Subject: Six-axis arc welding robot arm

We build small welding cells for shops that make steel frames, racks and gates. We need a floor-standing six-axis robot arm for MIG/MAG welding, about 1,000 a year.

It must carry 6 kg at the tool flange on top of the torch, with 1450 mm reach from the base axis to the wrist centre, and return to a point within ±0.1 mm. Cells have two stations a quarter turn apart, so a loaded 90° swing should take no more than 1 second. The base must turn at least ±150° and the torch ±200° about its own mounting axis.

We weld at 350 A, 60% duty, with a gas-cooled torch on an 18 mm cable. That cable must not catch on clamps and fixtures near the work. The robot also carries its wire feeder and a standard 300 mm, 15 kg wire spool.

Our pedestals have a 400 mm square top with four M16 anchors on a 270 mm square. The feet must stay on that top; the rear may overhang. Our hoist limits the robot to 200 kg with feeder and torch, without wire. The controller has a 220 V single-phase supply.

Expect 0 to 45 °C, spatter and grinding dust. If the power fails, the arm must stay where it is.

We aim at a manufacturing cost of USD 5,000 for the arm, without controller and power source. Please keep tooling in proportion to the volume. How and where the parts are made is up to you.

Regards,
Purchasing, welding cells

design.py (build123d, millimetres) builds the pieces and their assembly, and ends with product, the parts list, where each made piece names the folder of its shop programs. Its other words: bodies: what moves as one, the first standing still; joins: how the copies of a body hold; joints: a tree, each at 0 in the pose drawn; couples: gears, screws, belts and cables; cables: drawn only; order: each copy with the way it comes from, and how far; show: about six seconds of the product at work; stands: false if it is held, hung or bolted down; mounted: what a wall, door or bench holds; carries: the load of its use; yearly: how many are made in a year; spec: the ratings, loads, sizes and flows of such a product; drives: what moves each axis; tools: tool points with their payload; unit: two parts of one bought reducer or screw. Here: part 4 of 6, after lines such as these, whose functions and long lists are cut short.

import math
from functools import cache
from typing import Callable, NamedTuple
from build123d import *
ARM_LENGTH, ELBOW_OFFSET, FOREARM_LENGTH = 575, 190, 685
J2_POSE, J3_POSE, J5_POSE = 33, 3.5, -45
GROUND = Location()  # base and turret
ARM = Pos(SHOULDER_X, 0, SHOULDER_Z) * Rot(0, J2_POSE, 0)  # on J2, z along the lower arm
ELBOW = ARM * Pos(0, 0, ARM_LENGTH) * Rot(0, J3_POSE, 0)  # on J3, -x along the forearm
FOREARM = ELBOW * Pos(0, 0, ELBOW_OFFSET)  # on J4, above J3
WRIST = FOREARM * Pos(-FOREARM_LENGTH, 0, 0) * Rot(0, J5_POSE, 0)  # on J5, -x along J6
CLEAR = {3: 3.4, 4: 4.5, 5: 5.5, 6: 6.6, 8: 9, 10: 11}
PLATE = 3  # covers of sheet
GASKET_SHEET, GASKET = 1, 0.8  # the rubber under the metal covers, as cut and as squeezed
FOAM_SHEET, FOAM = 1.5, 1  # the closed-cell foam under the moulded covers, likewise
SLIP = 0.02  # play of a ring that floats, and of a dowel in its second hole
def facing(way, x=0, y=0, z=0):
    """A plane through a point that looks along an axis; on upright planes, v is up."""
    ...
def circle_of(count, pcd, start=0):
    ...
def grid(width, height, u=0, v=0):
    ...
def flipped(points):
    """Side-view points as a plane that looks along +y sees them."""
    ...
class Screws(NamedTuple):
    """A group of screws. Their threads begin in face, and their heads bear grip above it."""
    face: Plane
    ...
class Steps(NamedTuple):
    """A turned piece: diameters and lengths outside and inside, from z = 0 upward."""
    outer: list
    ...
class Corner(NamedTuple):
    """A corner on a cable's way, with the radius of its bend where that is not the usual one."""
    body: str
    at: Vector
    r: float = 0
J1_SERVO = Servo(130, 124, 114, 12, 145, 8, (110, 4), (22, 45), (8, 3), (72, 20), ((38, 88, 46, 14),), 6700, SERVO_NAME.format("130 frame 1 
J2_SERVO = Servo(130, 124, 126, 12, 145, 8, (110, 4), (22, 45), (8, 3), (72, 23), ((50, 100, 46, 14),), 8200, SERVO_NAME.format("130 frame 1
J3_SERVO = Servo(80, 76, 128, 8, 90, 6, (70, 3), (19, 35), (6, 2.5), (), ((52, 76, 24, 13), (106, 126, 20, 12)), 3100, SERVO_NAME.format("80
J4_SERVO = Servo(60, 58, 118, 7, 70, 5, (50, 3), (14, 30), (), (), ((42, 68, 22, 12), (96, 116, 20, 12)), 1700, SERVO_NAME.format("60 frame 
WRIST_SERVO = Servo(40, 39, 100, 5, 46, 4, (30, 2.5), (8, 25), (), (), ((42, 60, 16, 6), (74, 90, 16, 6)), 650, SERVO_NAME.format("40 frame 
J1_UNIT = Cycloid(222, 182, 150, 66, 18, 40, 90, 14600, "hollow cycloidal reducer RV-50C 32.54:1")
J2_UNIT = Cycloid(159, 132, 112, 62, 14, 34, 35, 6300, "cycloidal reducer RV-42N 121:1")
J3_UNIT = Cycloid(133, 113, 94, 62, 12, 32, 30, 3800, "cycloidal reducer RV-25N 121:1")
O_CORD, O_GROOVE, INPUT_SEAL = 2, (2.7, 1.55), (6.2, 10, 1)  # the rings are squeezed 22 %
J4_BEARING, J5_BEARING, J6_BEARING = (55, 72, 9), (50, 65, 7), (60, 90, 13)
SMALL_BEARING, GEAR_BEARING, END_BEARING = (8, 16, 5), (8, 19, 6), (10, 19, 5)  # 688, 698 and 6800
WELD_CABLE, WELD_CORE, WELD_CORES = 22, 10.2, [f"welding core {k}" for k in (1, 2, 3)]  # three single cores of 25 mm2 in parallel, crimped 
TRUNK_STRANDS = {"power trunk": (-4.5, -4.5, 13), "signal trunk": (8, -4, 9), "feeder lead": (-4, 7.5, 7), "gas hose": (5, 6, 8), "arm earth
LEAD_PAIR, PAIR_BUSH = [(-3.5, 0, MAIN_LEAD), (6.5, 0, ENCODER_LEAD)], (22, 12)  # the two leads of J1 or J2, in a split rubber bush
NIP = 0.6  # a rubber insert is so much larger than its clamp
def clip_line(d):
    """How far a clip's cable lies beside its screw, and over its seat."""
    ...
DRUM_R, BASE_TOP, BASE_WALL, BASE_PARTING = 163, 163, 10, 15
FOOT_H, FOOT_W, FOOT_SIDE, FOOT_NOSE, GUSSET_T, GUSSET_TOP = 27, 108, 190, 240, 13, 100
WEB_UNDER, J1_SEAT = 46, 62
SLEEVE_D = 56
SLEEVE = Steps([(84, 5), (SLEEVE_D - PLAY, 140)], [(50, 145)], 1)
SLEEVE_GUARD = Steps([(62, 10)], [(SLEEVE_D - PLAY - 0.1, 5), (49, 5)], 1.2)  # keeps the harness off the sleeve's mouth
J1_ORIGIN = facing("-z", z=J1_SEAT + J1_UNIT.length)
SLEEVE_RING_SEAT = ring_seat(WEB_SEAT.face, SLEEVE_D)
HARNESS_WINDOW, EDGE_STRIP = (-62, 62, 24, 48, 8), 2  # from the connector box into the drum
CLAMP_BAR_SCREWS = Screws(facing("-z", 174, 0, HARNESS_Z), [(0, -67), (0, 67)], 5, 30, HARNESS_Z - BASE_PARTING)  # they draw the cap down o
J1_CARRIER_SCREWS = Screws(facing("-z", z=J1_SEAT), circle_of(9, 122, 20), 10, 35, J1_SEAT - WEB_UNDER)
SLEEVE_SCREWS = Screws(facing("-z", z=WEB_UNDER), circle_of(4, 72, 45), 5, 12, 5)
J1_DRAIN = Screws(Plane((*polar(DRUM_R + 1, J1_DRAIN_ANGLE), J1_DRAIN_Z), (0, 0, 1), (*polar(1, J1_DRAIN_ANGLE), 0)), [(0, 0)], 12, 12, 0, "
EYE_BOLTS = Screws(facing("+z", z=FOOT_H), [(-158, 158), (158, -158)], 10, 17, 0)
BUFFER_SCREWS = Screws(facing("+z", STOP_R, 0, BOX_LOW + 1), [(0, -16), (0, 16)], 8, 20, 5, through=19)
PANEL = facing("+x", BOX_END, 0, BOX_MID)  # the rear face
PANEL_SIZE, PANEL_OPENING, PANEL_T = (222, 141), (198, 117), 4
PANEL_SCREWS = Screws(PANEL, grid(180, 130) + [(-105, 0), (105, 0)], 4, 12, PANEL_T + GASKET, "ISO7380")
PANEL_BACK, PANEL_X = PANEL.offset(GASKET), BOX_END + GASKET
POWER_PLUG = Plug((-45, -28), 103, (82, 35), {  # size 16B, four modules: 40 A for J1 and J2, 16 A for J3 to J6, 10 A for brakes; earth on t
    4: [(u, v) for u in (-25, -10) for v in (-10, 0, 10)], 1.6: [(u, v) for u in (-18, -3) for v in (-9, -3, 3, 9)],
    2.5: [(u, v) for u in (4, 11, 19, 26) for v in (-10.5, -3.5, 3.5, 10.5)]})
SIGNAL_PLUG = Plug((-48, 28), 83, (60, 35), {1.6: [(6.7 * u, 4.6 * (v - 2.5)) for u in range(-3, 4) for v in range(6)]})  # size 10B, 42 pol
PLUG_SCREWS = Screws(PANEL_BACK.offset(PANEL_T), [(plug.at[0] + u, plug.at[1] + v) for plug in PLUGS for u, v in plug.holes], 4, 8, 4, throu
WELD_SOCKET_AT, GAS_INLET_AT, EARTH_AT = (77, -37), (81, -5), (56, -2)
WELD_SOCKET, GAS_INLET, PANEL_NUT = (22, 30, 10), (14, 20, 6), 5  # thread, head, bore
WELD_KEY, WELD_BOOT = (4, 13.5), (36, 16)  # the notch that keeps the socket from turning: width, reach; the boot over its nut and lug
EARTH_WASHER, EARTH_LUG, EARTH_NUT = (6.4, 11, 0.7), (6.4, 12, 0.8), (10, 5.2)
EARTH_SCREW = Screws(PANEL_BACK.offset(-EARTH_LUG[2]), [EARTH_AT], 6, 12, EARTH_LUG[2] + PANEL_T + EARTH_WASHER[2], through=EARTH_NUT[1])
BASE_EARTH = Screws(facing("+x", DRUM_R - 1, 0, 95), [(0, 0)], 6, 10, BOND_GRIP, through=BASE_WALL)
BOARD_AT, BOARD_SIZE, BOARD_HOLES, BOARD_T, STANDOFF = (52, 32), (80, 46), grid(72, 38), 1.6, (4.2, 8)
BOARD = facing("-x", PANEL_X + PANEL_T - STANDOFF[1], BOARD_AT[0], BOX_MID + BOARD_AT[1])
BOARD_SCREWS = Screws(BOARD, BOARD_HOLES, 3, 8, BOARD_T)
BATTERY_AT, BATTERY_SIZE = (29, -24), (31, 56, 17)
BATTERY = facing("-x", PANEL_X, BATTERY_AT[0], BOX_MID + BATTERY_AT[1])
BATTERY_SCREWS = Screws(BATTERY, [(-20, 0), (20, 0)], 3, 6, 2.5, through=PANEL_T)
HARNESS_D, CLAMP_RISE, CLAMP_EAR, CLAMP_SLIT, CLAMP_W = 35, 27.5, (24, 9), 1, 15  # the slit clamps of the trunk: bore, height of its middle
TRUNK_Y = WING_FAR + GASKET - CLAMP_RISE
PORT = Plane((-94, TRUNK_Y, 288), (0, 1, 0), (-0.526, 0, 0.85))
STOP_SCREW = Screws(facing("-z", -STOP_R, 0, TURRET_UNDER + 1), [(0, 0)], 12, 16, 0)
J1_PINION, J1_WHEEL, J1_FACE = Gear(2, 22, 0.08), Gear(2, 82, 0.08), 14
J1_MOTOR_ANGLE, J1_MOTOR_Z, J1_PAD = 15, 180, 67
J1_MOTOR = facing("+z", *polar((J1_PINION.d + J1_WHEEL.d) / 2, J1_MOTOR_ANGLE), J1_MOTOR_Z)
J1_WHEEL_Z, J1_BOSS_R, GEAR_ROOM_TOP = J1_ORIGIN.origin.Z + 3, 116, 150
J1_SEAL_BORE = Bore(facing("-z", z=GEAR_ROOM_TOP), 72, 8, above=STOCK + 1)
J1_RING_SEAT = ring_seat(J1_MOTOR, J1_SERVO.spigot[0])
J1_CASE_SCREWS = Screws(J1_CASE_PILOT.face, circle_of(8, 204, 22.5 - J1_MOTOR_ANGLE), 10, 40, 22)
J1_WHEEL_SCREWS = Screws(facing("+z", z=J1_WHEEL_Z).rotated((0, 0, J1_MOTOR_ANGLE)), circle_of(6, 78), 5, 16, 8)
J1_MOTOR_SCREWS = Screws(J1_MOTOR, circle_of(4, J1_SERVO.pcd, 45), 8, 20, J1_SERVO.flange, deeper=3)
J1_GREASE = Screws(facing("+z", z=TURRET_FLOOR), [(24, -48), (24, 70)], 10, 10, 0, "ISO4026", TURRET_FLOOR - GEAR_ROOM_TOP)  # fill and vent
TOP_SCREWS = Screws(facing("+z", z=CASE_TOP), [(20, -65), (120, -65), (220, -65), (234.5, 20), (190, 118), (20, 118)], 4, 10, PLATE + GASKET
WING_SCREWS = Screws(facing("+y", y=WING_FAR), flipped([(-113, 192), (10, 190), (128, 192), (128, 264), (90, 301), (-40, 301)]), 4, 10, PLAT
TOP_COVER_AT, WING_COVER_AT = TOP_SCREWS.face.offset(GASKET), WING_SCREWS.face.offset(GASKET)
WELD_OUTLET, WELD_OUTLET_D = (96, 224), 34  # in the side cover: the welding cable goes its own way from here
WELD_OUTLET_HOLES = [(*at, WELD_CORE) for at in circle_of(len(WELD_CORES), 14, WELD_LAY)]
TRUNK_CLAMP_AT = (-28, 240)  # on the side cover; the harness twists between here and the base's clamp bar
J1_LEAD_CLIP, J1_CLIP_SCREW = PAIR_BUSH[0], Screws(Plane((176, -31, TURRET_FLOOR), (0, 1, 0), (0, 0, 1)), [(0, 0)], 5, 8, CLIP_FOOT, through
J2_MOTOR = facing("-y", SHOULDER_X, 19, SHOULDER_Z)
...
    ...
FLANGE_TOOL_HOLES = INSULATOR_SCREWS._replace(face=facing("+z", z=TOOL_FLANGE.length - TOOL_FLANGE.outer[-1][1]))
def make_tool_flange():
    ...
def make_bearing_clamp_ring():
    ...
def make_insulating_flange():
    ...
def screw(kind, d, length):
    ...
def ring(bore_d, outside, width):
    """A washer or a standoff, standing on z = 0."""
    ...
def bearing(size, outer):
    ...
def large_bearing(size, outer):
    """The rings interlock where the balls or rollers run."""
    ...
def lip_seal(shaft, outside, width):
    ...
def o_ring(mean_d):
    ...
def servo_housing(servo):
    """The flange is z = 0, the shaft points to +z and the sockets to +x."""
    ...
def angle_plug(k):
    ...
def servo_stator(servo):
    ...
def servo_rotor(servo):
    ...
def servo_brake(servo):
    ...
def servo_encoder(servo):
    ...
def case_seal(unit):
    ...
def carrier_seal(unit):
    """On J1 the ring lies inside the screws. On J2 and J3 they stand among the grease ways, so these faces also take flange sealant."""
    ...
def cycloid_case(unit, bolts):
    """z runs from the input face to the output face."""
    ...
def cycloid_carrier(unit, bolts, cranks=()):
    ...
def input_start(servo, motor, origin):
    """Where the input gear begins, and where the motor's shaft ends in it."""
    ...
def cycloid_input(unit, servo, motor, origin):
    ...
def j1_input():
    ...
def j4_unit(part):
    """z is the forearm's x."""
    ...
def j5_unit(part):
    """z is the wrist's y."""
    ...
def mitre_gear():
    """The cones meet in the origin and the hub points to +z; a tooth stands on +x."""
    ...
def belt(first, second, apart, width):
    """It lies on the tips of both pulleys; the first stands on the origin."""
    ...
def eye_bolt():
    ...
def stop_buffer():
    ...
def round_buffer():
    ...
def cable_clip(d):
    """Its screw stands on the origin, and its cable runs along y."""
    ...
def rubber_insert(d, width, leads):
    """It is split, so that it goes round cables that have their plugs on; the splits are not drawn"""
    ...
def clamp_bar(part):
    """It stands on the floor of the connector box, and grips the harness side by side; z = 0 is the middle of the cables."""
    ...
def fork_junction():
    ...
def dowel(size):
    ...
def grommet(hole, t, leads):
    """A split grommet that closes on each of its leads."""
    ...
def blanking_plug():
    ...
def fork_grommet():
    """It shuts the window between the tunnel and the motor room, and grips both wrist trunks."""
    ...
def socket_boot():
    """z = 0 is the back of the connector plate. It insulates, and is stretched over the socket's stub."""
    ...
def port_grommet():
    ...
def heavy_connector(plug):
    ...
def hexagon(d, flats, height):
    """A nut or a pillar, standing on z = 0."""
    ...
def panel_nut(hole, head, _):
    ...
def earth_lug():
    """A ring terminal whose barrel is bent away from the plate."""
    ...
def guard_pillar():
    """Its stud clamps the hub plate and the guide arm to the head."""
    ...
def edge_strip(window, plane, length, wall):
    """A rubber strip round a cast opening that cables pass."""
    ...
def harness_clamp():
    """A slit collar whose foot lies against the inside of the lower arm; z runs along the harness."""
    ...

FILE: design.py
def bulkhead(hole, head, bore_d, key=()):
    with BuildPart() as fitting:
        add(spun([(bore_d / 2, 18), (head / 2 - 3, 18), (head / 2 - 3, 5), (head / 2, 5), (head / 2, 0), (hole / 2, 0), (hole / 2, -PANEL_T - 12), (bore_d / 2, -PANEL_T - 12)]))
        if key:
            block(0.15 - key[0] / 2, key[0] / 2 - 0.15, 0.3 - key[1], 1 - hole / 2, 0.5 - PANEL_T, 0)
    return fitting.part


def battery_pack():
    with BuildPart() as pack:
        slab(centred(BATTERY_SIZE, 3), Plane.XY, BATTERY_SIZE[2])
        slab(span(-24, 24, -5, 5, 3), Plane.XY, BATTERY_SCREWS.grip)
        holes(Plane.XY, CLEAR[3], 0, 3, BATTERY_SCREWS.points)
    return pack.part


def junction_block():
    with BuildPart() as body:
        slab(centred(JUNCTION_SIZE, 2), Plane.XY, JUNCTION_SIZE[2])
        holes(Plane.XY, 4, 0, JUNCTION_SCREWS.tap_depth, [(-22, 0), (22, 0)])
    return body.part


FEEDER_MOUTH, NUT_THREAD, FEEDER_LATCH = facing("-x", FEEDER_X[0] - 36), (12, 12), (161, 198, -76, -42)
DOOR_SEAM = (7, 1)  # along the top, where the door hinges: off the near side, and its width


def feeder(part):
    """The wire leaves along -x, on the origin's axis."""
    (front, rear), (near, far), (under, top) = FEEDER_X, FEEDER_Y, (z - J4_AXIS_Z for z in FEEDER_Z)
    door, window, latch, side = facing("-y", y=near), span(108, 252, -19, 31, 9), span(*FEEDER_LATCH, 2), BRACKET.origin.Y
    with BuildPart() as unit:
        if part == "case":
            slab(corners([(front, under, 3), (rear - 6, under, 3), (rear, top - 14, 6), (rear - 14, top, 6), (front, top, 3)]), facing("-y", y=far), far - near)
            chamfer(unit.faces().sort_by(Axis.Y)[0].edges() + unit.faces().sort_by(Axis.Y)[-1].edges(), 2.5)
            block(front + 4, rear - 14, near + 3, far - 3, under + 3, top - 6, Mode.SUBTRACT)
            slab(window, door.offset(near - far), far - near, mode=Mode.SUBTRACT)
            slab(latch, door.offset(near - far), 2, mode=Mode.SUBTRACT)  # the far latch is sunk, to pass the lower arm
            block(front - 1, rear - 14, near + DOOR_SEAM[0], near + sum(DOOR_SEAM), top - DOOR_SEAM[1], top + 1, Mode.SUBTRACT)
            slab(span(-26, 26, -26, 26, 3), facing("-x", front), 3)
            pins(facing("-x", front), 7, 3, 5.5, grid(41, 41))
        elif part == "window":
            slab(window, door.offset(-3), 2.5)
        elif part == "latch":
            slab(latch, door, 2)
            slab(span(169, 190, -68, -50, 2), door.offset(0.6), 2, mode=Mode.SUBTRACT)
        elif part == "outlet":
            add(facing("-x", front - 3) * spun([(0, 0), (17, 0), (17, 30), (14, 33), (NUT_THREAD[0] / 2, 33), (NUT_THREAD[0] / 2, 31 - NUT_THREAD[1]), (0, 31 - NUT_THREAD[1])]))
        elif part == "nut":
            add(FEEDER_MOUTH * spun([(0, -NUT_THREAD[1]), (NUT_THREAD[0] / 2, -NUT_THREAD[1]), (NUT_THREAD[0] / 2, 0), (14, 0), (14, 10), (10, 22), (0, 22)]))
        elif part == "drive":
            block(front + 4, 250, -18, -8, under + 3, 30)
            pins(facing("-y"), 30, 18, 32, [(x, z) for x in (140, 190) for z in (-15.5, 15.5)])
            pins(facing("+y", 165, 0, -45), 70, -8, far - 6)
        else:
            low = ELBOW_PAD + 2 * PLATE + 0.5 - J4_AXIS_Z
            block(front + 4, 252, side - BRACKET_W / 2 + PLATE, side + BRACKET_W / 2 - PLATE, low, under)
            for group in FEEDER_SCREWS:
                holes(Plane(Pos(0, 0, -J4_AXIS_Z) * group.face.location), group.d, -group.tap_depth, 0, group.points)
    return unit.part

def gas_valve(part):
    with BuildPart() as valve:
        if part == "body":
            slab(span(-24, 24, -9, 9, 3), Plane.XY, VALVE_SCREWS.grip)
            block(-13, 13, -13, 13, 0, 27)
            holes(Plane.XY, CLEAR[VALVE_SCREWS.d], 0, 4, VALVE_SCREWS.points)
        else:
            add(spun([(0, 27), (9, 27), (9, 30), (14, 30), (14, 64), (0, 64)]) if part == "coil" else facing("-y", y=-13, z=17) * spun([(2, 0), (7, 0), (7, 6), (3.5, 6), (3.5, 24), (2, 24)]))
    return valve.part


NECK_RADIUS = 50


def neck_end(along):
    """A plane across the torch's neck, so far beyond its bend, looking toward the nozzle; z is the wrist's -x, y is up."""
    return Plane(Pos(0, -NECK_RADIUS, -NECK_BEND) * Rot(NECK_ANGLE, 0, 0) * Pos(0, NECK_RADIUS, along))


def torch(part):
    back, front = -MOUNT_X, -MOUNT_X + MOUNT_H
    with BuildPart() as unit:
        if part == "mount":
            add(spun([(10, back), (35, back), (35, back + 5), (32, back + 6), (32, back + 12), (42, back + 12), (44, back + 14), (44, front - 10), (43, front - 9), (44, front - 8), (44, front - 2), (42, front), (29, front), (29, front + 14), (26, front + 16),
                      (26, front + 22), (22, front + 27), (22, front + 33), (17, front + 40), (17, -NECK_X), (4, -NECK_X), (4, back + 30), (10, back + 30)]))
            holes(Plane.XY, CLEAR[4], back, front, MOUNT_SCREWS.points)
            holes(Plane.XY, MOUNT_PILOT[0], back, back + MOUNT_PILOT[1] + 0.5)
            holes(Plane.XY, DOWEL[0] + SLIP, back, back + DOWEL[1] - DOWEL_DEPTH + 0.5, [MOUNT_DOWEL_AT])
        elif part == "bellows":
            add(spun([(29, front), (34.5, front), (34.5, front + 2), (31, front + 6), (29, front + 6)]))
        elif part == "clamp":
            pins(Plane.XY, 27, -NECK_X, 22 - NECK_X)
            block(-9, 9, -19, 0, 4 - NECK_X, 22 - NECK_X)
            pins(facing("+x", 9, -14.5, 12 - NECK_X), 6, 0, 2)  # the head of its screw
            holes(Plane.XY, 8, -NECK_X, 22 - NECK_X)
        elif part == "neck":
            with BuildLine(Plane.YZ) as path:
                straight = Line((0, 22 - NECK_X), (0, -NECK_BEND))
                curve = JernArc(straight @ 1, straight % 1, NECK_RADIUS, NECK_ANGLE)
                Line(curve @ 1, curve @ 1 + (curve % 1) * 34)
            with BuildSketch(Plane.XY.offset(22 - NECK_X)):
                Circle(9)
                Circle(4, mode=Mode.SUBTRACT)
            sweep(path=path.line)
        elif part == "tip":
            add(neck_end(34) * spun([(4, 0), (9.8, 0), (9.8, 12), (6, 12), (6, 50), (3, 58), (3, NECK_LENGTH - 36), (0.7, NECK_LENGTH - 36), (0.7, 52), (4, 48)]))
            holes(neck_end(70).rotated((0, 90, 0)), 2.5, -7, 7)
        else:
            add(neck_end(46) * spun([(6, 0), (9.8, 0), (9.8, 48), (7, NECK_LENGTH - 46), (5.5, NECK_LENGTH - 46), (8, 48), (8, 14), (6, 14)]))
    return unit.part


# ================================================================ where things stand
def spin(plane, angle=0, lift=0):
    return plane.location * Pos(0, 0, lift) * Rot(0, 0, angle)


def aim(start, end):
    """The angle and the distance from one side-view point to another."""
    return math.degrees(math.atan2(end[1] - start[1], end[0] - start[0])), math.dist(start, end)


J1_MOTOR_AT = spin(facing("-z", *J1_MOTOR.origin), 90)
J1_PINION_TURN = J1_MOTOR_ANGLE + 180 / J1_PINION.teeth
J1_PINION_AT = spin(J1_MOTOR, J1_PINION_TURN, J1_WHEEL_Z - 1 - J1_MOTOR_Z)
J1_ROTOR_AT = spin(facing("-z", *J1_MOTOR.origin), -J1_PINION_TURN)
J2_MOTOR_AT, J2_INPUT_AT = spin(facing("+y", *J2_MOTOR.origin), 90), spin(J2_ORIGIN, 90)
J2_CARRIER_AT = ARM * facing("+y", y=J2_ORIGIN.origin.Y).location
J3_MOTOR_AT, J3_AT = ELBOW * facing("+y", *J3_MOTOR.origin).location, ELBOW * J3_ORIGIN.location
J3_CARRIER_AT = ARM * facing("+y", 0, J3_ORIGIN.origin.Y, ARM_LENGTH).location
J4_AT = FOREARM * facing("+x").location
J4_MOTOR_AT = ELBOW * spin(facing("+x", *J4_MOTOR.origin), -90)
J4_SMALL_AT, J4_BIG_AT = J4_MOTOR_AT * Pos(0, 0, BELT_FLOOR + 1 - BELT_CASE[0]), J4_AT * Pos(0, 0, BELT_FLOOR - 4)
J5_AT = FOREARM * facing("+y", J5_X).location
J5_MOTOR_AT, J6_MOTOR_AT, IDLER_AT = FOREARM * J5_MOTOR.location, FOREARM * J6_MOTOR.location, FOREARM * spin(IDLER, 0, -IDLER_SEAT.outer[0][1])
J5_SMALL_AT, J5_BIG_AT = J5_MOTOR_AT * Pos(0, 0, 6), J5_AT * Pos(0, 0, 78.5) * Rot(0, 0, 180)
J6_SMALL_AT, IDLER_SHAFT_AT = J6_MOTOR_AT * Pos(0, 0, 10), IDLER_AT * Pos(0, 0, END_GAP)
TRUNNION_AT = WRIST * facing("-y", y=PINION_Y - MITRE_BACK).location
CROSS_AT = WRIST * spin(facing("-y", y=PINION_Y), -J5_POSE)  # at the apex of the mitre gears
PINION_AT = WRIST * spin(facing("-x", y=PINION_Y), 0)
SHAFT_START = MITRE_FRONT + END_GAP
CROSS_SHAFT_AT = CROSS_AT * Pos(0, 0, SHAFT_START - JOURNAL_SLEEVE.length)
J6_BIG_AT = CROSS_SHAFT_AT * spin(PULLEY_SCREWS.face, 0, -PULLEY_RECESS)
PLUG_AT = WRIST * facing("+y", y=PLUG_Y).location
J6_AT = WRIST * facing("-x").location
FLANGE_AT = J6_AT * Pos(0, 0, -FLANGE_FACE - FLANGE_TOOL_HOLES.face.origin.Z)
INSULATOR_AT = J6_AT * Pos(0, 0, -FLANGE_FACE)
TRUNK_CLAMP = Pos(TRUNK_CLAMP_AT[0], TRUNK_Y - HARNESS_LINE[1], TRUNK_CLAMP_AT[1] + HARNESS_LINE[0]) * Rot(0, 90, 0)
J1_PAIR_AT = J1_CLIP_SCREW.face.location * spin(facing("-y", -clip_line(J1_LEAD_CLIP)[0], 0, clip_line(J1_LEAD_CLIP)[1]), 90)
J2_PAIR_AT = spin(LEAD_HOLE, 0, LEAD_BUSH_AT + PAIR_BUSH[1] / 2)
BASE_BOND, ARM_BOND, FORK_BOND = spin(BASE_EARTH.face, 180), ARM * spin(ARM_EARTH.face, 120), FOREARM * spin(FORK_EARTH.face, 90)
PLATE_STUD, COVER_STUD = PANEL_BACK.location * Pos(EARTH_AT), ELBOW * SIDE_COVER.location * Pos(COVER_EARTH.points[0])
PLATE_LUG, COVER_LUG = (at * Rot(0, 180, -90) for at in (PLATE_STUD, COVER_STUD))
BASE_LUG, ARM_LUG, FORK_LUG = (at * Pos(0, 0, EARTH_WASHER[2]) for at in (BASE_BOND, ARM_BOND, FORK_BOND))
HEAD_AT = spin(SPOOL, -POST_LEAN, HEAD_T) * Rot(0, 180, 0)
GUIDE_AT = spin(SPOOL, GUIDE_ANGLE, HEAD_T)
GUARD_AT = GUARD_SCREWS.face.location
MOTOR_AXES = {"J5": tuple(J5_MOTOR.origin)[::2], "J6": tuple(J6_MOTOR.origin)[::2], "idler": tuple(IDLER.origin)[::2], "wrist": (J5_X, 0)}
BELTS = {  # pulleys, the axes that they stand on, side of the fork, and the belt's edges
    "J5 belt": (J5_DRIVER, J5_DRIVEN, "J5", "wrist", 1, J5_BELT_Y),
    "J6 first belt": (J6_DRIVER, J6_DRIVEN, "J6", "idler", -1, J6_FIRST_Y),
    "J6 second belt": (J6_IDLER, J6_WRIST, "idler", "wrist", -1, J6_SECOND_Y),
}


def wrist_belt(name):
    first, second, start, end, side, edges = BELTS[name]
    angle, apart = aim(MOTOR_AXES[start], MOTOR_AXES[end])
    return FOREARM * spin(facing("-y", MOTOR_AXES[start][0], max(side * y for y in edges), MOTOR_AXES[start][1]), angle) * belt(first, second, apart, edges[1] - edges[0])


def corners_on(body, frame, *points):
    return [Corner(body, (frame * Pos(*p)).position) for p in points]


def arched(r, *runs):
    return [corner._replace(r=r) for run in runs for corner in run]


def beside(trunk, section, u, v):
    """The corners of one strand of a bundle; it starts u, v off the middle in the plane section, and runs concentric in the bundle's arches."""
    off = section.x_dir * u + section.y_dir * v
    strand = [Corner(trunk[0].body, trunk[0].at + off)]
    for before, (body, here, r), after in zip(trunk, trunk[1:], trunk[2:]):
        a, b = (here - before.at).normalized(), (after.at - here).normalized()
        inward, mitre_off = (b - a * a.dot(b)).normalized(), off - a * (off.dot(a + b) / a.dot(a + b))
        strand.append(Corner(body, here + mitre_off, r - off.dot(inward) if r else 0))
        off = mitre_off - b * mitre_off.dot(b)
    return strand + [Corner(trunk[-1].body, trunk[-1].at + off)]


in_base, in_turret, in_arm = (lambda *p: corners_on("base", GROUND, *p)), (lambda *p: corners_on("turret", GROUND, *p)), (lambda *p: corners_on("lower arm", ARM, *p))
in_elbow, in_forearm = (lambda *p: corners_on("elbow", ELBOW, *p)), (lambda *p: corners_on("forearm", FOREARM, *p))
TRUNK_AT, TRUNK_Z = (-7.5, 4.5), TRUNK_CLAMP_AT[1]  # the bundle for the elbow: its place in the sleeve, and its way
TRUNK_SECTION = Plane(Pos(TRUNK_AT) * Rot(0, 0, -21))
TRUNK = (in_base((*TRUNK_AT, 70)) + arched(42, in_turret((*TRUNK_AT, 307))) + arched(50, in_turret((45, TRUNK_Y, TRUNK_Z)))
         + corners_on("turret", PORT.location, (0, 0, (TRUNK_Z - PORT.origin.Z) / PORT.z_dir.Z), (0, 0, 125))
         + in_arm((0, 176, 52), (*HARNESS_LINE, 136), (*HARNESS_LINE, 459), (4, 140, 508), (0, 140, 560)))


def across_trunk(leg, at):
    """A place on one straight of the trunk, turned as its strands lie there."""
    start, end = TRUNK[leg].at, TRUNK[leg + 1].at
    ahead, off = (end - start).normalized(), beside(TRUNK, TRUNK_SECTION, 1, 0)[leg].at - start
    return Plane(at, off - ahead * off.dot(ahead), ahead).location


def end_screw(servo, motor, origin):
    return Screws(Plane.XY.offset(input_start(servo, motor, origin)[1]), [(0, 0)], 6, 16, 6 + INPUT_SEAL[2])


def grub(g):
    return Screws(facing("+x", g.tip + g.length, 0, g.z), [(0, 0)], g.d, g.length, 0, "ISO4026")


# Cap screws are of grade 12.9; where head or thread bears on aluminium they get the torque of 8.8 (M5: 6 N m, 6.5 kN).
SCREWS = {  # name: the frame that its sizes are given in, the group, the body that it moves with
    "J1 carrier screw": (GROUND, J1_CARRIER_SCREWS, "base"), "Sleeve screw": (GROUND, SLEEVE_SCREWS, "base"), "Buffer screw": (GROUND, BUFFER_SCREWS, "base"),
    "Connector plate screw": (GROUND, PANEL_SCREWS, "base"), "Connector screw": (GROUND, PLUG_SCREWS, "base"),
    "Board screw": (GROUND, BOARD_SCREWS, "base"), "Battery screw": (GROUND, BATTERY_SCREWS, "base"),
    "Earth screw": (GROUND, EARTH_SCREW, "base"), "Base earth screw": (GROUND, BASE_EARTH, "base"), "Clamp bar screw": (GROUND, CLAMP_BAR_SCREWS, "base"),
    "J1 clip screw": (GROUND, J1_CLIP_SCREW, "turret"), "Trunk clamp screw": (GROUND, TRUNK_CLAMP_SCREW, "turret"), "J2 buffer screw": (GROUND, J2_BUFFER_SCREWS, "turret"),
    "Arm earth screw": (ARM, ARM_EARTH, "lower arm"), "Cable clip screw": (ARM, WELD_CLIP_SCREWS, "lower arm"), "J3 buffer screw": (ELBOW, J3_BUFFER_SCREW, "elbow"),
    "Forearm junction screw": (FOREARM, FORK_JUNCTION_SCREWS, "forearm"), "Pinion sleeve set screw": (WRIST, SLEEVE_LOCK, "wrist"),
    "J1 case screw": (GROUND, J1_CASE_SCREWS, "turret"), "J1 gear screw": (GROUND, J1_WHEEL_SCREWS, "J1 centre gear"), "J1 motor screw": (GROUND, J1_MOTOR_SCREWS, "turret"),
    "J1 pinion set screw": (J1_PINION_AT, grub(J1_PINION_GRUB), "J1 rotor"), "J1 stop screw": (GROUND, STOP_SCREW, "turret"), "J1 grease plug": (GROUND, J1_GREASE, "turret"),
    "Top cover screw": (GROUND, TOP_SCREWS, "turret"), "Side cover screw": (GROUND, WING_SCREWS, "turret"),
    "Post screw": (GROUND, POST_SCREWS, "turret"), "Guard screw": (GROUND, GUARD_SCREWS, "turret"),
    "J2 motor screw": (GROUND, J2_MOTOR_SCREWS, "turret"), "J2 case screw": (GROUND, J2_CASE_SCREWS, "turret"), "J2 input screw": (J2_INPUT_AT, end_screw(J2_SERVO, J2_MOTOR, J2_ORIGIN), "J2 rotor"),
    "J2 carrier screw": (ARM, J2_ARM_SCREWS, "lower arm"), "J3 carrier screw": (ARM, J3_ARM_SCREWS, "lower arm"),
    "J2 grease plug": (ARM, J2_GREASE, "lower arm"), "J3 grease plug": (ARM, J3_GREASE, "lower arm"), "Harness clamp screw": (ARM, HARNESS_SCREWS, "lower arm"),
    "J3 motor screw": (ELBOW, J3_MOTOR_SCREWS, "elbow"), "J3 case screw": (ELBOW, J3_CASE_SCREWS, "elbow"), "J3 input screw": (J3_AT, end_screw(J3_SERVO, J3_MOTOR, J3_ORIGIN), "J3 rotor"),
    "Ring screw": (ELBOW, RING_SCREWS, "elbow"), "Elbow cover screw": (ELBOW, SIDE_SCREWS, "elbow"), "Junction screw": (ELBOW, JUNCTION_SCREWS, "elbow"),
    "J4 motor screw": (ELBOW, J4_MOTOR_SCREWS, "elbow"), "J4 case screw": (ELBOW, J4_FIXED_SCREWS, "elbow"), "J4 cover screw": (ELBOW, J4_COVER_SCREWS, "elbow"),
    "Collar screw": (ELBOW, COLLAR_SCREWS, "elbow"), "Accessory screw": (ELBOW, TOP_PLUG, "elbow"), "Access plug": (ELBOW, ACCESS_PLUG, "elbow"),
    "Bracket screw": (ELBOW, BRACKET_SCREWS, "elbow"), "Near feeder screw": (ELBOW, FEEDER_SCREWS[0], "elbow"), "Far feeder screw": (ELBOW, FEEDER_SCREWS[1], "elbow"), "Valve screw": (ELBOW, VALVE_SCREWS, "elbow"),
    "J4 tube screw": (FOREARM, J4_TUBE_SCREWS, "J4 tube"), "J4 tube set screw": (J4_BIG_AT, grub(J4_BIG_GRUB), "J4 tube"), "J4 motor set screw": (J4_SMALL_AT, grub(J4_SMALL_GRUB), "J4 rotor"),
    "J4 output screw": (FOREARM, J4_RING_SCREWS, "forearm"), "Near cover screw": (FOREARM, NEAR_COVER_SCREWS, "forearm"), "Far cover screw": (FOREARM, FAR_COVER_SCREWS, "forearm"),
    "J5 plate screw": (FOREARM, J5_PLATE_SCREWS, "forearm"), "J6 plate screw": (FOREARM, J6_PLATE_SCREWS, "forearm"), "Seat screw": (FOREARM, IDLER_SCREWS, "forearm"),
    "J5 motor screw": (FOREARM, J5_MOTOR_SCREWS, "forearm"), "J6 motor screw": (FOREARM, J6_MOTOR_SCREWS, "forearm"), "J5 case screw": (FOREARM, J5_CASE_SCREWS, "forearm"),
    "J5 motor set screw": (J5_SMALL_AT, grub(J5_SMALL_GRUB), "J5 rotor"), "J5 input set screw": (J5_BIG_AT, grub(J5_BIG_GRUB), "J5 input"),
    "J6 motor set screw": (J6_SMALL_AT, grub(J6_SMALL_GRUB), "J6 rotor"), "J6 wrist pulley screw": (CROSS_SHAFT_AT, PULLEY_SCREWS, "J6 cross shaft"),
    "Intermediate shaft screw": (IDLER_SHAFT_AT, IDLER_END_SCREW, "J6 intermediate"),
    "Cross shaft screw": (CROSS_SHAFT_AT, SHAFT_END_SCREW, "J6 cross shaft"), "Pinion shaft screw": (PINION_AT * Pos(0, 0, SHAFT_START), SHAFT_END_SCREW, "J6 pinion"),
    "J5 output screw": (WRIST, J5_OUTPUT_SCREWS, "wrist"), "Trunnion screw": (WRIST, TRUNNION_SCREWS, "wrist"), "Wrist cap screw": (WRIST, CAP_SCREWS, "wrist"), "Clamp ring screw": (WRIST, CLAMP_SCREWS, "wrist"),
    "Ring gear screw": (WRIST, RING_GEAR_SCREWS, "flange"), "Insulator screw": (WRIST, INSULATOR_SCREWS, "flange"), "Mount screw": (WRIST, MOUNT_SCREWS, "flange"),
    "Cover earth screw": (ELBOW, COVER_EARTH, "elbow"), "Forearm earth screw": (FOREARM, FORK_EARTH, "forearm"), "Bearing plug screw": (WRIST, BEARING_PLUG_SCREWS, "wrist"),
    "J1 drain plug": (GROUND, J1_DRAIN, "base"), "J2 drain plug": (GROUND, J2_DRAIN, "turret"), "J3 drain plug": (ELBOW, J3_DRAIN, "elbow"),
    "Mitre grease plug": (WRIST, MITRE_PORTS[0], "wrist"), "Mitre drain plug": (WRIST, MITRE_PORTS[1], "wrist"), "J6 grease plug": (WRIST, GEAR_PORTS[0], "wrist"), "J6 drain plug": (WRIST, GEAR_PORTS[1], "wrist"),
}


def with_lock(name):
    """The screws on the moving links are locked, unless their long grip keeps them tight; thread lock would crack ABS and PC."""
    _, group, body = SCREWS[name]
    if name.endswith("plug"):
        return f"{name}, thread sealant"
    if name in ("Near cover screw", "Far cover screw", "Guard screw"):
        return f"{name}, nylon patch"
    return name if body == "base" or "earth" in name or group.grip > 3.5 * group.d and "clamp" not in name else f"{name}, thread lock"


def screws(name):
    frame, group, _ = SCREWS[name]
    return [frame * group.face.location * Pos(*point, group.grip) * screw(group.kind, group.d, group.length) for point in group.points]


def on(plane, points, piece, frame=GROUND):
    return [frame * plane.location * Pos(point) * piece for point in points]

if __name__ == "__main__":
    nut_bar, plate_face, small_rim, fork_gasket = make_j4_nut_bar(), PANEL_BACK.offset(PANEL_T), make_small_pulley_flange(), make_forearm_gasket()
    small_inner, small_outer, short_spacer, mitre, motor_plate = bearing(SMALL_BEARING, False), bearing(SMALL_BEARING, True), make_short_spacer(), mitre_gear(), make_motor_plate()
    small_bearings = [IDLER_AT * Pos(0, 0, z) for z in (0, SMALL_BEARING[2] + SHORT_SPACER.length)]
    gear_bearings = [CROSS_AT * Pos(0, 0, SLEEVE_AT + SHORT_SPACER.length), *[PINION_AT * Pos(0, 0, SLEEVE_AT + z) for z in (0, GEAR_BEARING[2] + LONG_SPACER.length)]]
    lug, arm_insert = earth_lug(), rubber_insert(HARNESS_D + NIP, CLAMP_W, [lead for name, lead in TRUNK_STRANDS.items() if name != "arm earth"])
    assembly = Compound(children=[
        GROUND * make_base(),  # Base-1
        *[Pos(*point, FOOT_H) * Rot(0, 0, turn) * eye_bolt() for point, turn in zip(EYE_BOLTS.points, (70, 0))],  # Eye bolt
        BUFFER_SCREWS.face.location * stop_buffer(),  # J1 stop buffer-1
        Pos(0, 0, WEB_UNDER - SLEEVE_SCREWS.grip) * make_cable_sleeve(),  # Cable sleeve-1
        spin(SLEEVE_RING_SEAT.face, 0, -O_GROOVE[1] / 2) * o_ring(SLEEVE_D + O_CORD),  # Sleeve O ring-1
        Pos(0, 0, WEB_UNDER - SLEEVE_SCREWS.grip + SLEEVE.length - SLEEVE_GUARD.inner[0][1]) * make_sleeve_guard(),  # Sleeve guard-1
        Pos(CLAMP_BAR_SCREWS.face.origin) * clamp_bar("foot"),  # Harness clamp bar-1
        Pos(CLAMP_BAR_SCREWS.face.origin) * clamp_bar("insert"),  # Clamp bar insert-1
        Pos(CLAMP_BAR_SCREWS.face.origin) * clamp_bar("cap"),  # Clamp bar cap-1
        GROUND * edge_strip(HARNESS_WINDOW, Plane.YZ.offset(120), 60, ring(2 * (DRUM_R - BASE_WALL), 2 * DRUM_R, BASE_TOP)),  # Base edge strip-1
        PANEL.location * make_connector_gasket(),  # Connector gasket-1
        PANEL_BACK.location * make_connector_plate(),  # Connector plate-1
        *on(plate_face, [POWER_PLUG.at], heavy_connector(POWER_PLUG)),  # Base power connector
        *on(plate_face, [SIGNAL_PLUG.at], heavy_connector(SIGNAL_PLUG)),  # Base signal connector
        *on(plate_face, [WELD_SOCKET_AT], bulkhead(*WELD_SOCKET, WELD_KEY)),  # Welding socket
        *on(PANEL_BACK.offset(-PANEL_NUT), [WELD_SOCKET_AT], panel_nut(*WELD_SOCKET)),  # Welding socket nut
        PANEL_BACK.location * Pos(WELD_SOCKET_AT) * Rot(0, 180, 0) * socket_boot(),  # Welding socket boot-1
        *on(plate_face, [GAS_INLET_AT], bulkhead(*GAS_INLET)),  # Gas inlet
        *on(PANEL_BACK.offset(-PANEL_NUT), [GAS_INLET_AT], panel_nut(*GAS_INLET)),  # Gas inlet nut
        *[at * ring(*EARTH_WASHER) for at in (PLATE_STUD * Pos(0, 0, PANEL_T), BASE_BOND, ARM_BOND, COVER_STUD * Pos(0, 0, PLATE), FORK_BOND)],  # Earth washer
        *[at * lug for at in (PLATE_LUG, BASE_LUG, ARM_LUG, COVER_LUG, FORK_LUG)],  # Earth lug
        *[at * Pos(0, 0, EARTH_LUG[2]) * Rot(0, 0, 30) * hexagon(EARTH_SCREW.d, *EARTH_NUT) for at in (PLATE_LUG, COVER_LUG)],  # Earth nut
        *on(BOARD.offset(-STANDOFF[1]), BOARD_HOLES, ring(3, *STANDOFF)),  # Standoff
        BOARD.location * make_battery_board(),  # Battery board-1
        BATTERY.location * battery_pack(),  # Encoder battery-1
        J1_ORIGIN.location * cycloid_carrier(J1_UNIT, J1_CARRIER_SCREWS),  # J1 reducer carrier-1
        J1_ORIGIN.location * cycloid_case(J1_UNIT, J1_CASE_SCREWS),  # J1 reducer case-1
        spin(J1_ORIGIN, -J1_MOTOR_ANGLE) * j1_input(),  # J1 reducer input-1
        spin(J1_ORIGIN, 0, case_seal(J1_UNIT)[1]) * o_ring(case_seal(J1_UNIT)[0]),  # J1 case O ring-1
        spin(J1_ORIGIN, 0, carrier_seal(J1_UNIT)[1]) * o_ring(carrier_seal(J1_UNIT)[0]),  # J1 carrier O ring-1
        J1_WHEEL_SCREWS.face.location * make_j1_centre_gear(),  # J1 centre gear-1
        J1_PINION_AT * make_j1_pinion(),  # J1 pinion-1
        GROUND * make_turret(),  # Turret-1
        spin(J1_SEAL_BORE.face, 0, -J1_SEAL_BORE.depth) * lip_seal(SLEEVE_D, J1_SEAL_BORE.d, J1_SEAL_BORE.depth),  # J1 lip seal-1
        spin(J1_RING_SEAT.face, 0, -O_GROOVE[1] / 2) * o_ring(J1_SERVO.spigot[0] + O_CORD),  # J1 motor O ring-1
        J1_MOTOR_AT * servo_housing(J1_SERVO),  # J1 motor housing-1
        J1_MOTOR_AT * servo_stator(J1_SERVO),  # J1 motor stator-1
        J1_ROTOR_AT * servo_rotor(J1_SERVO),  # J1 motor rotor-1
        J1_MOTOR_AT * servo_brake(J1_SERVO),  # J1 motor brake-1
        J1_MOTOR_AT * servo_encoder(J1_SERVO),  # J1 motor encoder-1
        TOP_SCREWS.face.location * make_turret_top_gasket(),  # Turret top gasket-1
        TOP_COVER_AT.location * make_turret_top_cover(),  # Turret top cover-1
        WING_SCREWS.face.location * make_turret_side_gasket(),  # Turret side gasket-1
        WING_COVER_AT.location * make_turret_side_cover(),  # Turret side cover-1
        *on(WING_COVER_AT, flipped([WELD_OUTLET]), grommet(WELD_OUTLET_D, PLATE, WELD_OUTLET_HOLES)),  # Welding cable grommet
        J1_CLIP_SCREW.face.location * cable_clip(J1_LEAD_CLIP),  # J1 lead clip-1
        J1_PAIR_AT * rubber_insert(PAIR_BUSH[0] + NIP, PAIR_BUSH[1], LEAD_PAIR),  # J1 lead insert-1
        J2_PAIR_AT * rubber_insert(*PAIR_BUSH, LEAD_PAIR),  # J2 lead bush-1
        J2_BUFFER.location * stop_buffer(),  # J2 stop buffer-1
        PORT.location * port_grommet(),  # Port grommet-1
        POST * make_spool_post(),  # Spool post-1
        POST * facing("-y", y=POST_SECTION[1] - POST_SECTION[2]).location * make_post_plate(),  # Post plate-1
        HEAD_AT * make_spool_head(),  # Spool head-1
        GUIDE_AT * make_guide_arm(),  # Guide arm-1
        GUIDE_AT * Pos(GUIDE_REACH - GUIDE_T, GUIDE_W / 2 - 3, GUIDE_T) * Rot(90, 0, 0) * make_guide_gusset(),  # Guide gusset-1
        spin(SPOOL, 0, HEAD_T + GUIDE_T) * make_hub_plate(),  # Hub plate-1
        *on(SPOOL.offset(PILLAR_STUD), GUARD_SCREWS.points, guard_pillar()),  # Guard pillar
        GUARD_AT * make_guard_disc(),  # Guard disc-1
        *on(Plane(GUARD_AT).offset(GUARD_T), GUARD_SCREWS.points, ring(*GUARD_WASHER)),  # Guard washer
        GUARD_AT * Rot(0, 0, GUARD_FROM) * make_guard_band(),  # Guard band-1
        J2_MOTOR_AT * servo_housing(J2_SERVO),  # J2 motor housing-1
        J2_MOTOR_AT * servo_stator(J2_SERVO),  # J2 motor stator-1
        J2_MOTOR_AT * servo_rotor(J2_SERVO),  # J2 motor rotor-1
        J2_MOTOR_AT * servo_brake(J2_SERVO),  # J2 motor brake-1
        J2_MOTOR_AT * servo_encoder(J2_SERVO),  # J2 motor encoder-1
        spin(J2_ORIGIN, 0, -6) * lip_seal(J2_UNIT.input_d, J2_SEAL_BORE.d, 5),  # J2 lip seal-1
        J2_ORIGIN.location * cycloid_case(J2_UNIT, J2_CASE_SCREWS),  # J2 reducer case-1
        J2_CARRIER_AT * cycloid_carrier(J2_UNIT, J2_ARM_SCREWS, circle_of(3, 80, 30)),  # J2 reducer carrier-1
        J2_INPUT_AT * cycloid_input(J2_UNIT, J2_SERVO, J2_MOTOR, J2_ORIGIN),  # J2 reducer input-1
        spin(J2_ORIGIN, 0, case_seal(J2_UNIT)[1]) * o_ring(case_seal(J2_UNIT)[0]),  # J2 case O ring-1
        spin(J2_ORIGIN, 0, carrier_seal(J2_UNIT)[1]) * o_ring(carrier_seal(J2_UNIT)[0]),  # J2 carrier O ring-1
        ARM * make_lower_arm(),  # Lower arm-1
        *[at * harness_clamp() for at in (*(ARM * Pos(0, 0, z) for z in CLAMP_Z), TRUNK_CLAMP)],  # Harness clamp
        *[across_trunk(6, (ARM * Pos(*HARNESS_LINE, z)).position) * arm_insert for z in CLAMP_Z],  # Arm harness insert
        across_trunk(2, (TRUNK_CLAMP_AT[0], TRUNK_Y, TRUNK_Z)) * rubber_insert(HARNESS_D + NIP, CLAMP_W, TRUNK_STRANDS.values()),  # Turret harness insert-1
        *on(WELD_CLIP_SCREWS.face, WELD_CLIP_SCREWS.points, cable_clip(WELD_CABLE), ARM),  # Welding cable clip
        *[at * spin(group.face, 0, group.grip - INPUT_SEAL[2]) * ring(*INPUT_SEAL) for at, group, _ in (SCREWS["J2 input screw"], SCREWS["J3 input screw"])],  # Input screw seal
        J3_CARRIER_AT * cycloid_carrier(J3_UNIT, J3_ARM_SCREWS, J3_GREASE.points),  # J3 reducer carrier-1
        J3_AT * cycloid_case(J3_UNIT, J3_CASE_SCREWS),  # J3 reducer case-1
        J3_AT * cycloid_input(J3_UNIT, J3_SERVO, J3_MOTOR, J3_ORIGIN),  # J3 reducer input-1
        J3_AT * Pos(0, 0, case_seal(J3_UNIT)[1]) * o_ring(case_seal(J3_UNIT)[0]),  # J3 case O ring-1
        J3_AT * Pos(0, 0, carrier_seal(J3_UNIT)[1]) * o_ring(carrier_seal(J3_UNIT)[0]),  # J3 carrier O ring-1
        J3_AT * Pos(0, 0, -6) * lip_seal(J3_UNIT.input_d, J3_SEAL_BORE.d, 5),  # J3 lip seal-1
        ELBOW * make_elbow_housing(),  # Elbow housing-1
        ELBOW * J3_BUFFER_SCREW.face.location * round_buffer(),  # J3 stop buffer-1
        J3_MOTOR_AT * servo_housing(J3_SERVO),  # J3 motor housing-1
        J3_MOTOR_AT * servo_stator(J3_SERVO),  # J3 motor stator-1
        J3_MOTOR_AT * servo_rotor(J3_SERVO),  # J3 motor rotor-1
        J3_MOTOR_AT * servo_brake(J3_SERVO),  # J3 motor brake-1
        J3_MOTOR_AT * servo_encoder(J3_SERVO),  # J3 motor encoder-1
        ELBOW * RING.location * make_elbow_ring_gasket(),  # Elbow ring gasket-1
        ELBOW * RING_COVER.location * make_elbow_ring(),  # Elbow ring-1
        ELBOW * RING_COVER.location * grommet(RING_GROMMET, PLATE, RING_LEADS.values()),  # Ring grommet-1
        ELBOW * SIDE_BOX.location * make_elbow_side_gasket(),  # Elbow side gasket-1
        ELBOW * SIDE_COVER.location * make_elbow_side_cover(),  # Elbow side cover-1
        *on(SIDE_COVER, [SIDE_INLET], grommet(SIDE_GROMMET, PLATE, SIDE_LEADS.values()), ELBOW),  # Side grommet
        *on(RING_COVER, RING_TIES, blanking_plug(), ELBOW) + on(SIDE_COVER, SIDE_TIES, blanking_plug(), ELBOW),  # Blanking plug
        ELBOW * SIDE_COVER.location * Pos(JUNCTION_AT) * Rot(0, 180, 0) * junction_block(),  # Elbow junction-1
        ELBOW * spin(SHROUD_BORE.face, 0, SHROUD.outer[-1][1] - SHROUD.length) * make_j4_tube_shroud(),  # J4 tube shroud-1
        J4_MOTOR_AT * servo_housing(J4_SERVO),  # J4 motor housing-1
        J4_MOTOR_AT * servo_stator(J4_SERVO),  # J4 motor stator-1
        J4_MOTOR_AT * servo_rotor(J4_SERVO),  # J4 motor rotor-1
        J4_MOTOR_AT * servo_brake(J4_SERVO),  # J4 motor brake-1
        J4_MOTOR_AT * servo_encoder(J4_SERVO),  # J4 motor encoder-1
        J4_SMALL_AT * make_j4_motor_pulley(),  # J4 motor pulley-1
        *[ELBOW * spin(J4_MOTOR_WINDOW.face, turn) * nut_bar for turn in (0, 180)],  # J4 nut bar
        J4_BIG_AT * make_j4_tube_pulley(),  # J4 tube pulley-1
        J4_AT * Pos(J4_MOTOR_Y, 0, J4_BELT_X[0]) * belt(J4_DRIVER, J4_DRIVEN, -J4_MOTOR_Y, J4_BELT_X[1] - J4_BELT_X[0]),  # J4 belt-1
        J4_AT * Pos(0, 0, J4_INPUT_END) * make_j4_drive_tube(),  # J4 drive tube-1
        J4_AT * Pos(0, 0, J4_INPUT_END + DRIVE_TUBE.length - DRIVE_TUBE.outer[-1][1]) * large_bearing(J4_BEARING, False),  # J4 bearing inner ring-1
        J4_AT * Pos(0, 0, J4_INPUT_END + DRIVE_TUBE.length - DRIVE_TUBE.outer[-1][1]) * large_bearing(J4_BEARING, True),  # J4 bearing outer ring-1
        J4_AT * j4_unit("case"),  # J4 reducer case-1
        J4_AT * j4_unit("input"),  # J4 wave generator-1
        J4_AT * j4_unit("output"),  # J4 reducer output-1
        ELBOW * J4_COVER.location * make_j4_belt_gasket(),  # J4 belt gasket-1
        ELBOW * J4_COVER_AT.location * make_j4_belt_cover(),  # J4 belt cover-1
        ELBOW * J4_COVER_AT.location * make_guide_collar(),  # Guide collar-1
        ELBOW * spin(J4_COVER_AT, 0, GUIDE_GRIP - GUIDE_TUBE[2]) * make_guide_tube(),  # Guide tube-1
        *[ELBOW * spin(hole.face, 0, -hole.depth) * dowel(BRACKET_DOWEL) for hole in PAD_DOWEL_HOLES],  # Bracket dowel
        ELBOW * BRACKET.location * make_feeder_bracket(),  # Feeder bracket-1
        FOREARM * feeder("case"),  # Feeder case-1
        *[FOREARM * Pos(0, y) * feeder("window") for y in (0, FEEDER_Y[1] - FEEDER_Y[0] - 3.5)],  # Feeder window
        *[FOREARM * at * feeder("latch") for at in (Pos(), Pos(sum(FEEDER_LATCH[:2]), sum(FEEDER_Y) - 2) * Rot(0, 0, 180))],  # Feeder latch
        FOREARM * feeder("outlet"),  # Feeder outlet-1
        FOREARM * feeder("nut"),  # Torch cable plug-1
        FOREARM * feeder("drive"),  # Feeder roll drive-1
        FOREARM * feeder("foot"),  # Feeder foot-1
        ELBOW * VALVE.location * gas_valve("body"),  # Gas valve body-1
        ELBOW * VALVE.location * gas_valve("coil"),  # Gas valve coil-1
        ELBOW * VALVE.location * gas_valve("nipple"),  # Gas valve nipple-1
        FOREARM * make_forearm(),  # Forearm-1
        FOREARM * facing("-x", J4_RING_X[0] - 0.1).location * make_forearm_wear_bush(),  # Forearm wear bush-1
        FOREARM * fork_grommet(),  # Forearm grommet-1
        FOREARM * FORK_JUNCTION.location * fork_junction(),  # Forearm junction-1
        *[FOREARM * facing("-y", y=y).location * fork_gasket for y in (-FORK_SIDE, FORK_SIDE + FOAM_SHEET)],  # Forearm gasket

        FOREARM * spin(NEAR_COVER_SCREWS.face, 0, FOAM) * make_near_forearm_cover(),  # Near forearm cover-1
        FOREARM * spin(FAR_COVER_SCREWS.face, 180, FOAM) * make_far_forearm_cover(),  # Far forearm cover-1
        *[at * motor_plate for at in (J5_MOTOR_AT, J6_MOTOR_AT)],  # Motor plate
        *[at * servo_housing(WRIST_SERVO) for at in (J5_MOTOR_AT, J6_MOTOR_AT)],  # Wrist motor housing
        *[at * servo_stator(WRIST_SERVO) for at in (J5_MOTOR_AT, J6_MOTOR_AT)],  # Wrist motor stator
        *[at * servo_rotor(WRIST_SERVO) for at in (J5_MOTOR_AT, J6_MOTOR_AT)],  # Wrist motor rotor
        *[at * servo_brake(WRIST_SERVO) for at in (J5_MOTOR_AT, J6_MOTOR_AT)],  # Wrist motor brake
        *[at * servo_encoder(WRIST_SERVO) for at in (J5_MOTOR_AT, J6_MOTOR_AT)],  # Wrist motor encoder
        *[at * angle_plug(0) for at in (J5_MOTOR_AT, J6_MOTOR_AT)],  # Wrist power plug
        *[at * angle_plug(1) for at in (J5_MOTOR_AT, J6_MOTOR_AT)],  # Wrist encoder plug
        J5_SMALL_AT * make_j5_motor_pulley(),  # J5 motor pulley-1
        J5_BIG_AT * make_j5_reducer_pulley(),  # J5 reducer pulley-1
        *[at * small_rim for at in (J5_SMALL_AT * Pos(0, 0, tooth_band(J5_SMALL_PULLEY, J5_DRIVER)[0] - RIM_T), IDLER_SHAFT_AT * Pos(0, 0, tooth_band(IDLER_SHAFT, J6_IDLER)[1]))],  # Small pulley flange
        J5_BIG_AT * Pos(0, 0, tooth_band(J5_BIG_PULLEY, J5_DRIVEN)[1]) * make_j5_pulley_flange(),  # J5 pulley flange-1
        wrist_belt("J5 belt"),  # J5 belt-1
        J5_AT * j5_unit("case"),  # J5 reducer case-1
        J5_AT * Rot(0, 0, 180) * j5_unit("input"),  # J5 wave generator-1
        WRIST * facing("+y").location * j5_unit("output"),  # J5 reducer output-1
        FOREARM * spin(J5_BEARING_BORE.face, 0, -J5_BEARING[2]) * large_bearing(J5_BEARING, False),  # J5 bearing inner ring-1
        FOREARM * spin(J5_BEARING_BORE.face, 0, -J5_BEARING[2]) * large_bearing(J5_BEARING, True),  # J5 bearing outer ring-1
        J6_SMALL_AT * make_j6_motor_pulley(),  # J6 motor pulley-1
        IDLER_AT * make_intermediate_seat(),  # Intermediate seat-1
        IDLER_SHAFT_AT * make_intermediate_shaft(),  # Intermediate shaft-1
        IDLER_AT * Pos(0, 0, -IDLER_WASHER[2]) * ring(*IDLER_WASHER),  # Intermediate washer-1
        wrist_belt("J6 first belt"),  # J6 first belt-1
        wrist_belt("J6 second belt"),  # J6 second belt-1
        *[at * small_inner for at in small_bearings],  # Shaft bearing inner ring
        *[at * small_outer for at in small_bearings],  # Shaft bearing outer ring
        *[at * bearing(GEAR_BEARING, False) for at in gear_bearings],  # Gear bearing inner ring
        *[at * bearing(GEAR_BEARING, True) for at in gear_bearings],  # Gear bearing outer ring
        PLUG_AT * bearing(END_BEARING, False),  # End bearing inner ring-1
        PLUG_AT * bearing(END_BEARING, True),  # End bearing outer ring-1
        *[at * short_spacer for at in (small_bearings[0] * Pos(0, 0, SMALL_BEARING[2]), CROSS_AT * Pos(0, 0, SLEEVE_AT))],  # Short spacer
        gear_bearings[1] * Pos(0, 0, GEAR_BEARING[2]) * make_long_spacer(),  # Long spacer-1
        *[at * Pos(0, 0, MITRE_BACK) * ring(*MITRE_SHIM) for at in (CROSS_AT, PINION_AT)],  # Mitre shim
        PINION_AT * Pos(0, ECCENTRIC, SLEEVE_AT) * make_pinion_sleeve(),  # Pinion sleeve-1
        WRIST * make_wrist_body(),  # Wrist body-1
        TRUNNION_AT * make_trunnion(),  # Trunnion-1
        CROSS_SHAFT_AT * make_cross_shaft(),  # Cross shaft-1
        CROSS_SHAFT_AT * Pos(0, 0, -END_GAP) * make_journal_sleeve(),  # Journal sleeve-1
        J6_BIG_AT * make_j6_wrist_pulley(),  # J6 wrist pulley-1
        J6_BIG_AT * make_j6_pulley_flange(),  # J6 pulley flange-1
        gear_bearings[0] * Pos(0, 0, -1) * Rot(180, 0, 0) * lip_seal(*CROSS_SEAL),  # Cross shaft lip seal-1
        *[at * mitre for at in (CROSS_AT, PINION_AT)],  # Mitre gear
        *[at * Pos(0, 0, -SHAFT_END_SCREW.grip) * ring(*GEAR_WASHER) for at in (CROSS_SHAFT_AT, PINION_AT * Pos(0, 0, SHAFT_START))],  # Gear washer
        PINION_AT * Pos(0, 0, SHAFT_START) * make_j6_pinion_shaft(),  # J6 pinion shaft-1
        WRIST * MITRE_ROOM.face.location * make_wrist_cap_gasket(),  # Wrist cap gasket-1
        WRIST * spin(MITRE_ROOM.face, 0, GASKET) * make_wrist_cap(),  # Wrist cap-1
        PLUG_AT * make_bearing_plug(),  # Bearing plug-1
        WRIST * RING_GEAR_SCREWS.face.location * make_j6_ring_gear(),  # J6 ring gear-1
        WRIST * spin(J6_SEAL_BORE.face, 0, -J6_SEAL_BORE.depth) * lip_seal(FLANGE_NECK, J6_SEAL_BORE.d, J6_SEAL_BORE.depth),  # J6 lip seal-1
        J6_AT * Pos(0, 0, -WRIST_FRONT - J6_BEARING[2]) * large_bearing(J6_BEARING, False),  # J6 bearing inner ring-1
        J6_AT * Pos(0, 0, -WRIST_FRONT - J6_BEARING[2]) * large_bearing(J6_BEARING, True),  # J6 bearing outer ring-1
        J6_AT * Pos(0, 0, -WRIST_FRONT) * make_bearing_clamp_ring(),  # Bearing clamp ring-1
        FLANGE_AT * make_tool_flange(),  # Tool flange-1
        FLANGE_AT * Pos(0, 0, TOOL_FLANGE.inner[0][1] - WRIST_BUSH.outer[0][1]) * make_wrist_wear_bush(),  # Wrist wear bush-1
        INSULATOR_AT * make_insulating_flange(),  # Insulating flange-1
        *[INSULATOR_AT * Pos(*at, z - DOWEL_DEPTH) * dowel(DOWEL) for at, z in ((TOOL_DOWEL_AT, 0), (MOUNT_DOWEL_AT, INSULATOR_T))],  # Tool dowel
        *on(INSERT_HOLES.face.offset(-INSERT_HOLES.length), INSERT_HOLES.points, ring(MOUNT_SCREWS.d, INSERT_HOLES.d, INSERT_HOLES.length), INSULATOR_AT),  # Thread insert
        *on(Plane.XY.offset(INSULATOR_SEAT), INSULATOR_SCREWS.points, ring(*INSULATOR_WASHER), INSULATOR_AT),  # Insulator washer
        *on(INSERT_HOLES.face.offset(-SCREW_CAP[1] - 0.2), INSULATOR_SCREWS.points, turned(Steps([SCREW_CAP], [], 0.3)), INSULATOR_AT),  # Insulating cap
        J6_AT * torch("mount"),  # Collision mount-1
        J6_AT * torch("bellows"),  # Mount bellows-1
        J6_AT * torch("clamp"),  # Neck clamp-1
        J6_AT * torch("neck"),  # Torch neck-1
        J6_AT * torch("tip"),  # Contact tip-1
        J6_AT * torch("nozzle"),  # Gas nozzle-1
        *screws("J1 carrier screw"),  # J1 carrier screw
        *screws("Sleeve screw"),  # Sleeve screw
        *screws("Buffer screw"),  # Buffer screw
        *screws("Connector plate screw"),  # Connector plate screw
        *screws("Connector screw"),  # Connector screw
        *screws("Board screw"),  # Board screw
        *screws("Battery screw"),  # Battery screw
        *screws("Earth screw"),  # Earth screw
        *screws("Base earth screw"),  # Base earth screw
        *screws("Clamp bar screw"),  # Clamp bar screw
        *screws("J1 clip screw"),  # J1 clip screw, thread lock
        *screws("Trunk clamp screw"),  # Trunk clamp screw, thread lock
        *screws("J2 buffer screw"),  # J2 buffer screw, thread lock
        *screws("Arm earth screw"),  # Arm earth screw
        *screws("Cable clip screw"),  # Cable clip screw, thread lock
        *screws("J3 buffer screw"),  # J3 buffer screw, thread lock
        *screws("Forearm junction screw"),  # Forearm junction screw, thread lock
        *screws("Pinion sleeve set screw"),  # Pinion sleeve set screw, thread lock
        *screws("J1 case screw"),  # J1 case screw, thread lock
        *screws("J1 gear screw"),  # J1 gear screw, thread lock
        *screws("J1 motor screw"),  # J1 motor screw, thread lock
        *screws("J1 pinion set screw"),  # J1 pinion set screw, thread lock
        *screws("J1 stop screw"),  # J1 stop screw, thread lock
        *screws("J1 grease plug"),  # J1 grease plug, thread sealant
        *screws("Top cover screw"),  # Top cover screw, thread lock
        *screws("Side cover screw"),  # Side cover screw, thread lock
        *screws("Post screw"),  # Post screw, thread lock
        *screws("Guard screw"),  # Guard screw, nylon patch
        *screws("J2 motor screw"),  # J2 motor screw, thread lock
        *screws("J2 case screw"),  # J2 case screw, thread lock
        *screws("J2 input screw"),  # J2 input screw, thread lock
        *screws("J2 carrier screw"),  # J2 carrier screw, thread lock
        *screws("J3 carrier screw"),  # J3 carrier screw, thread lock
        *screws("J2 grease plug"),  # J2 grease plug, thread sealant
        *screws("J3 grease plug"),  # J3 grease plug, thread sealant
        *screws("Harness clamp screw"),  # Harness clamp screw, thread lock
        *screws("J3 motor screw"),  # J3 motor screw, thread lock
        *screws("J3 case screw"),  # J3 case screw
        *screws("J3 input screw"),  # J3 input screw, thread lock
        *screws("Ring screw"),  # Ring screw, thread lock
        *screws("Elbow cover screw"),  # Elbow cover screw, thread lock
        *screws("Junction screw"),  # Junction screw, thread lock
        *screws("J4 motor screw"),  # J4 motor screw, thread lock
        *screws("J4 case screw"),  # J4 case screw
        *screws("J4 cover screw"),  # J4 cover screw, thread lock
        *screws("Collar screw"),  # Collar screw, thread lock
        *screws("Accessory screw"),  # Accessory screw, thread lock
        *screws("Access plug"),  # Access plug, thread sealant
        *screws("Bracket screw"),  # Bracket screw, thread lock
        *screws("Near feeder screw"),  # Near feeder screw, thread lock
        *screws("Far feeder screw"),  # Far feeder screw, thread lock
        *screws("Valve screw"),  # Valve screw, thread lock
        *screws("J4 tube screw"),  # J4 tube screw, thread lock
        *screws("J4 tube set screw"),  # J4 tube set screw, thread lock
        *screws("J4 motor set screw"),  # J4 motor set screw, thread lock
        *screws("J4 output screw"),  # J4 output screw
        *screws("Near cover screw"),  # Near cover screw, nylon patch
        *screws("Far cover screw"),  # Far cover screw, nylon patch
        *screws("J5 plate screw"),  # J5 plate screw, thread lock
        *screws("J6 plate screw"),  # J6 plate screw, thread lock
        *screws("Seat screw"),  # Seat screw, thread lock
        *screws("J5 motor screw"),  # J5 motor screw, thread lock
        *screws("J6 motor screw"),  # J6 motor screw, thread lock
        *screws("J5 case screw"),  # J5 case screw, thread lock
        *screws("J5 motor set screw"),  # J5 motor set screw, thread lock
        *screws("J5 input set screw"),  # J5 input set screw, thread lock
        *screws("J6 motor set screw"),  # J6 motor set screw, thread lock
        *screws("J6 wrist pulley screw"),  # J6 wrist pulley screw, thread lock
        *screws("Intermediate shaft screw"),  # Intermediate shaft screw, thread lock
        *screws("Cross shaft screw"),  # Cross shaft screw, thread lock
        *screws("Pinion shaft screw"),  # Pinion shaft screw, thread lock
        *screws("J5 output screw"),  # J5 output screw, thread lock
        *screws("Trunnion screw"),  # Trunnion screw, thread lock
        *screws("Wrist cap screw"),  # Wrist cap screw, thread lock
        *screws("Clamp ring screw"),  # Clamp ring screw, thread lock
        *screws("Ring gear screw"),  # Ring gear screw, thread lock
        *screws("Insulator screw"),  # Insulator screw, thread lock
        *screws("Mount screw"),  # Mount screw
        *screws("Cover earth screw"),  # Cover earth screw
        *screws("Forearm earth screw"),  # Forearm earth screw
        *screws("Bearing plug screw"),  # Bearing plug screw
        *screws("J1 drain plug"),  # J1 drain plug, thread sealant
        *screws("J2 drain plug"),  # J2 drain plug, thread sealant
        *screws("J3 drain plug"),  # J3 drain plug, thread sealant
        *screws("Mitre grease plug"),  # Mitre grease plug, thread sealant
        *screws("Mitre drain plug"),  # Mitre drain plug, thread sealant
        *screws("J6 grease plug"),  # J6 grease plug, thread sealant
        *screws("J6 drain plug"),  # J6 drain plug, thread sealant
    ])

# ================================================================ the product
WHITE, ORANGE, DARK, STEEL = "#e4e4e4 paint", "#e0611f paint", "#3a3b3d paint", "blackened steel"
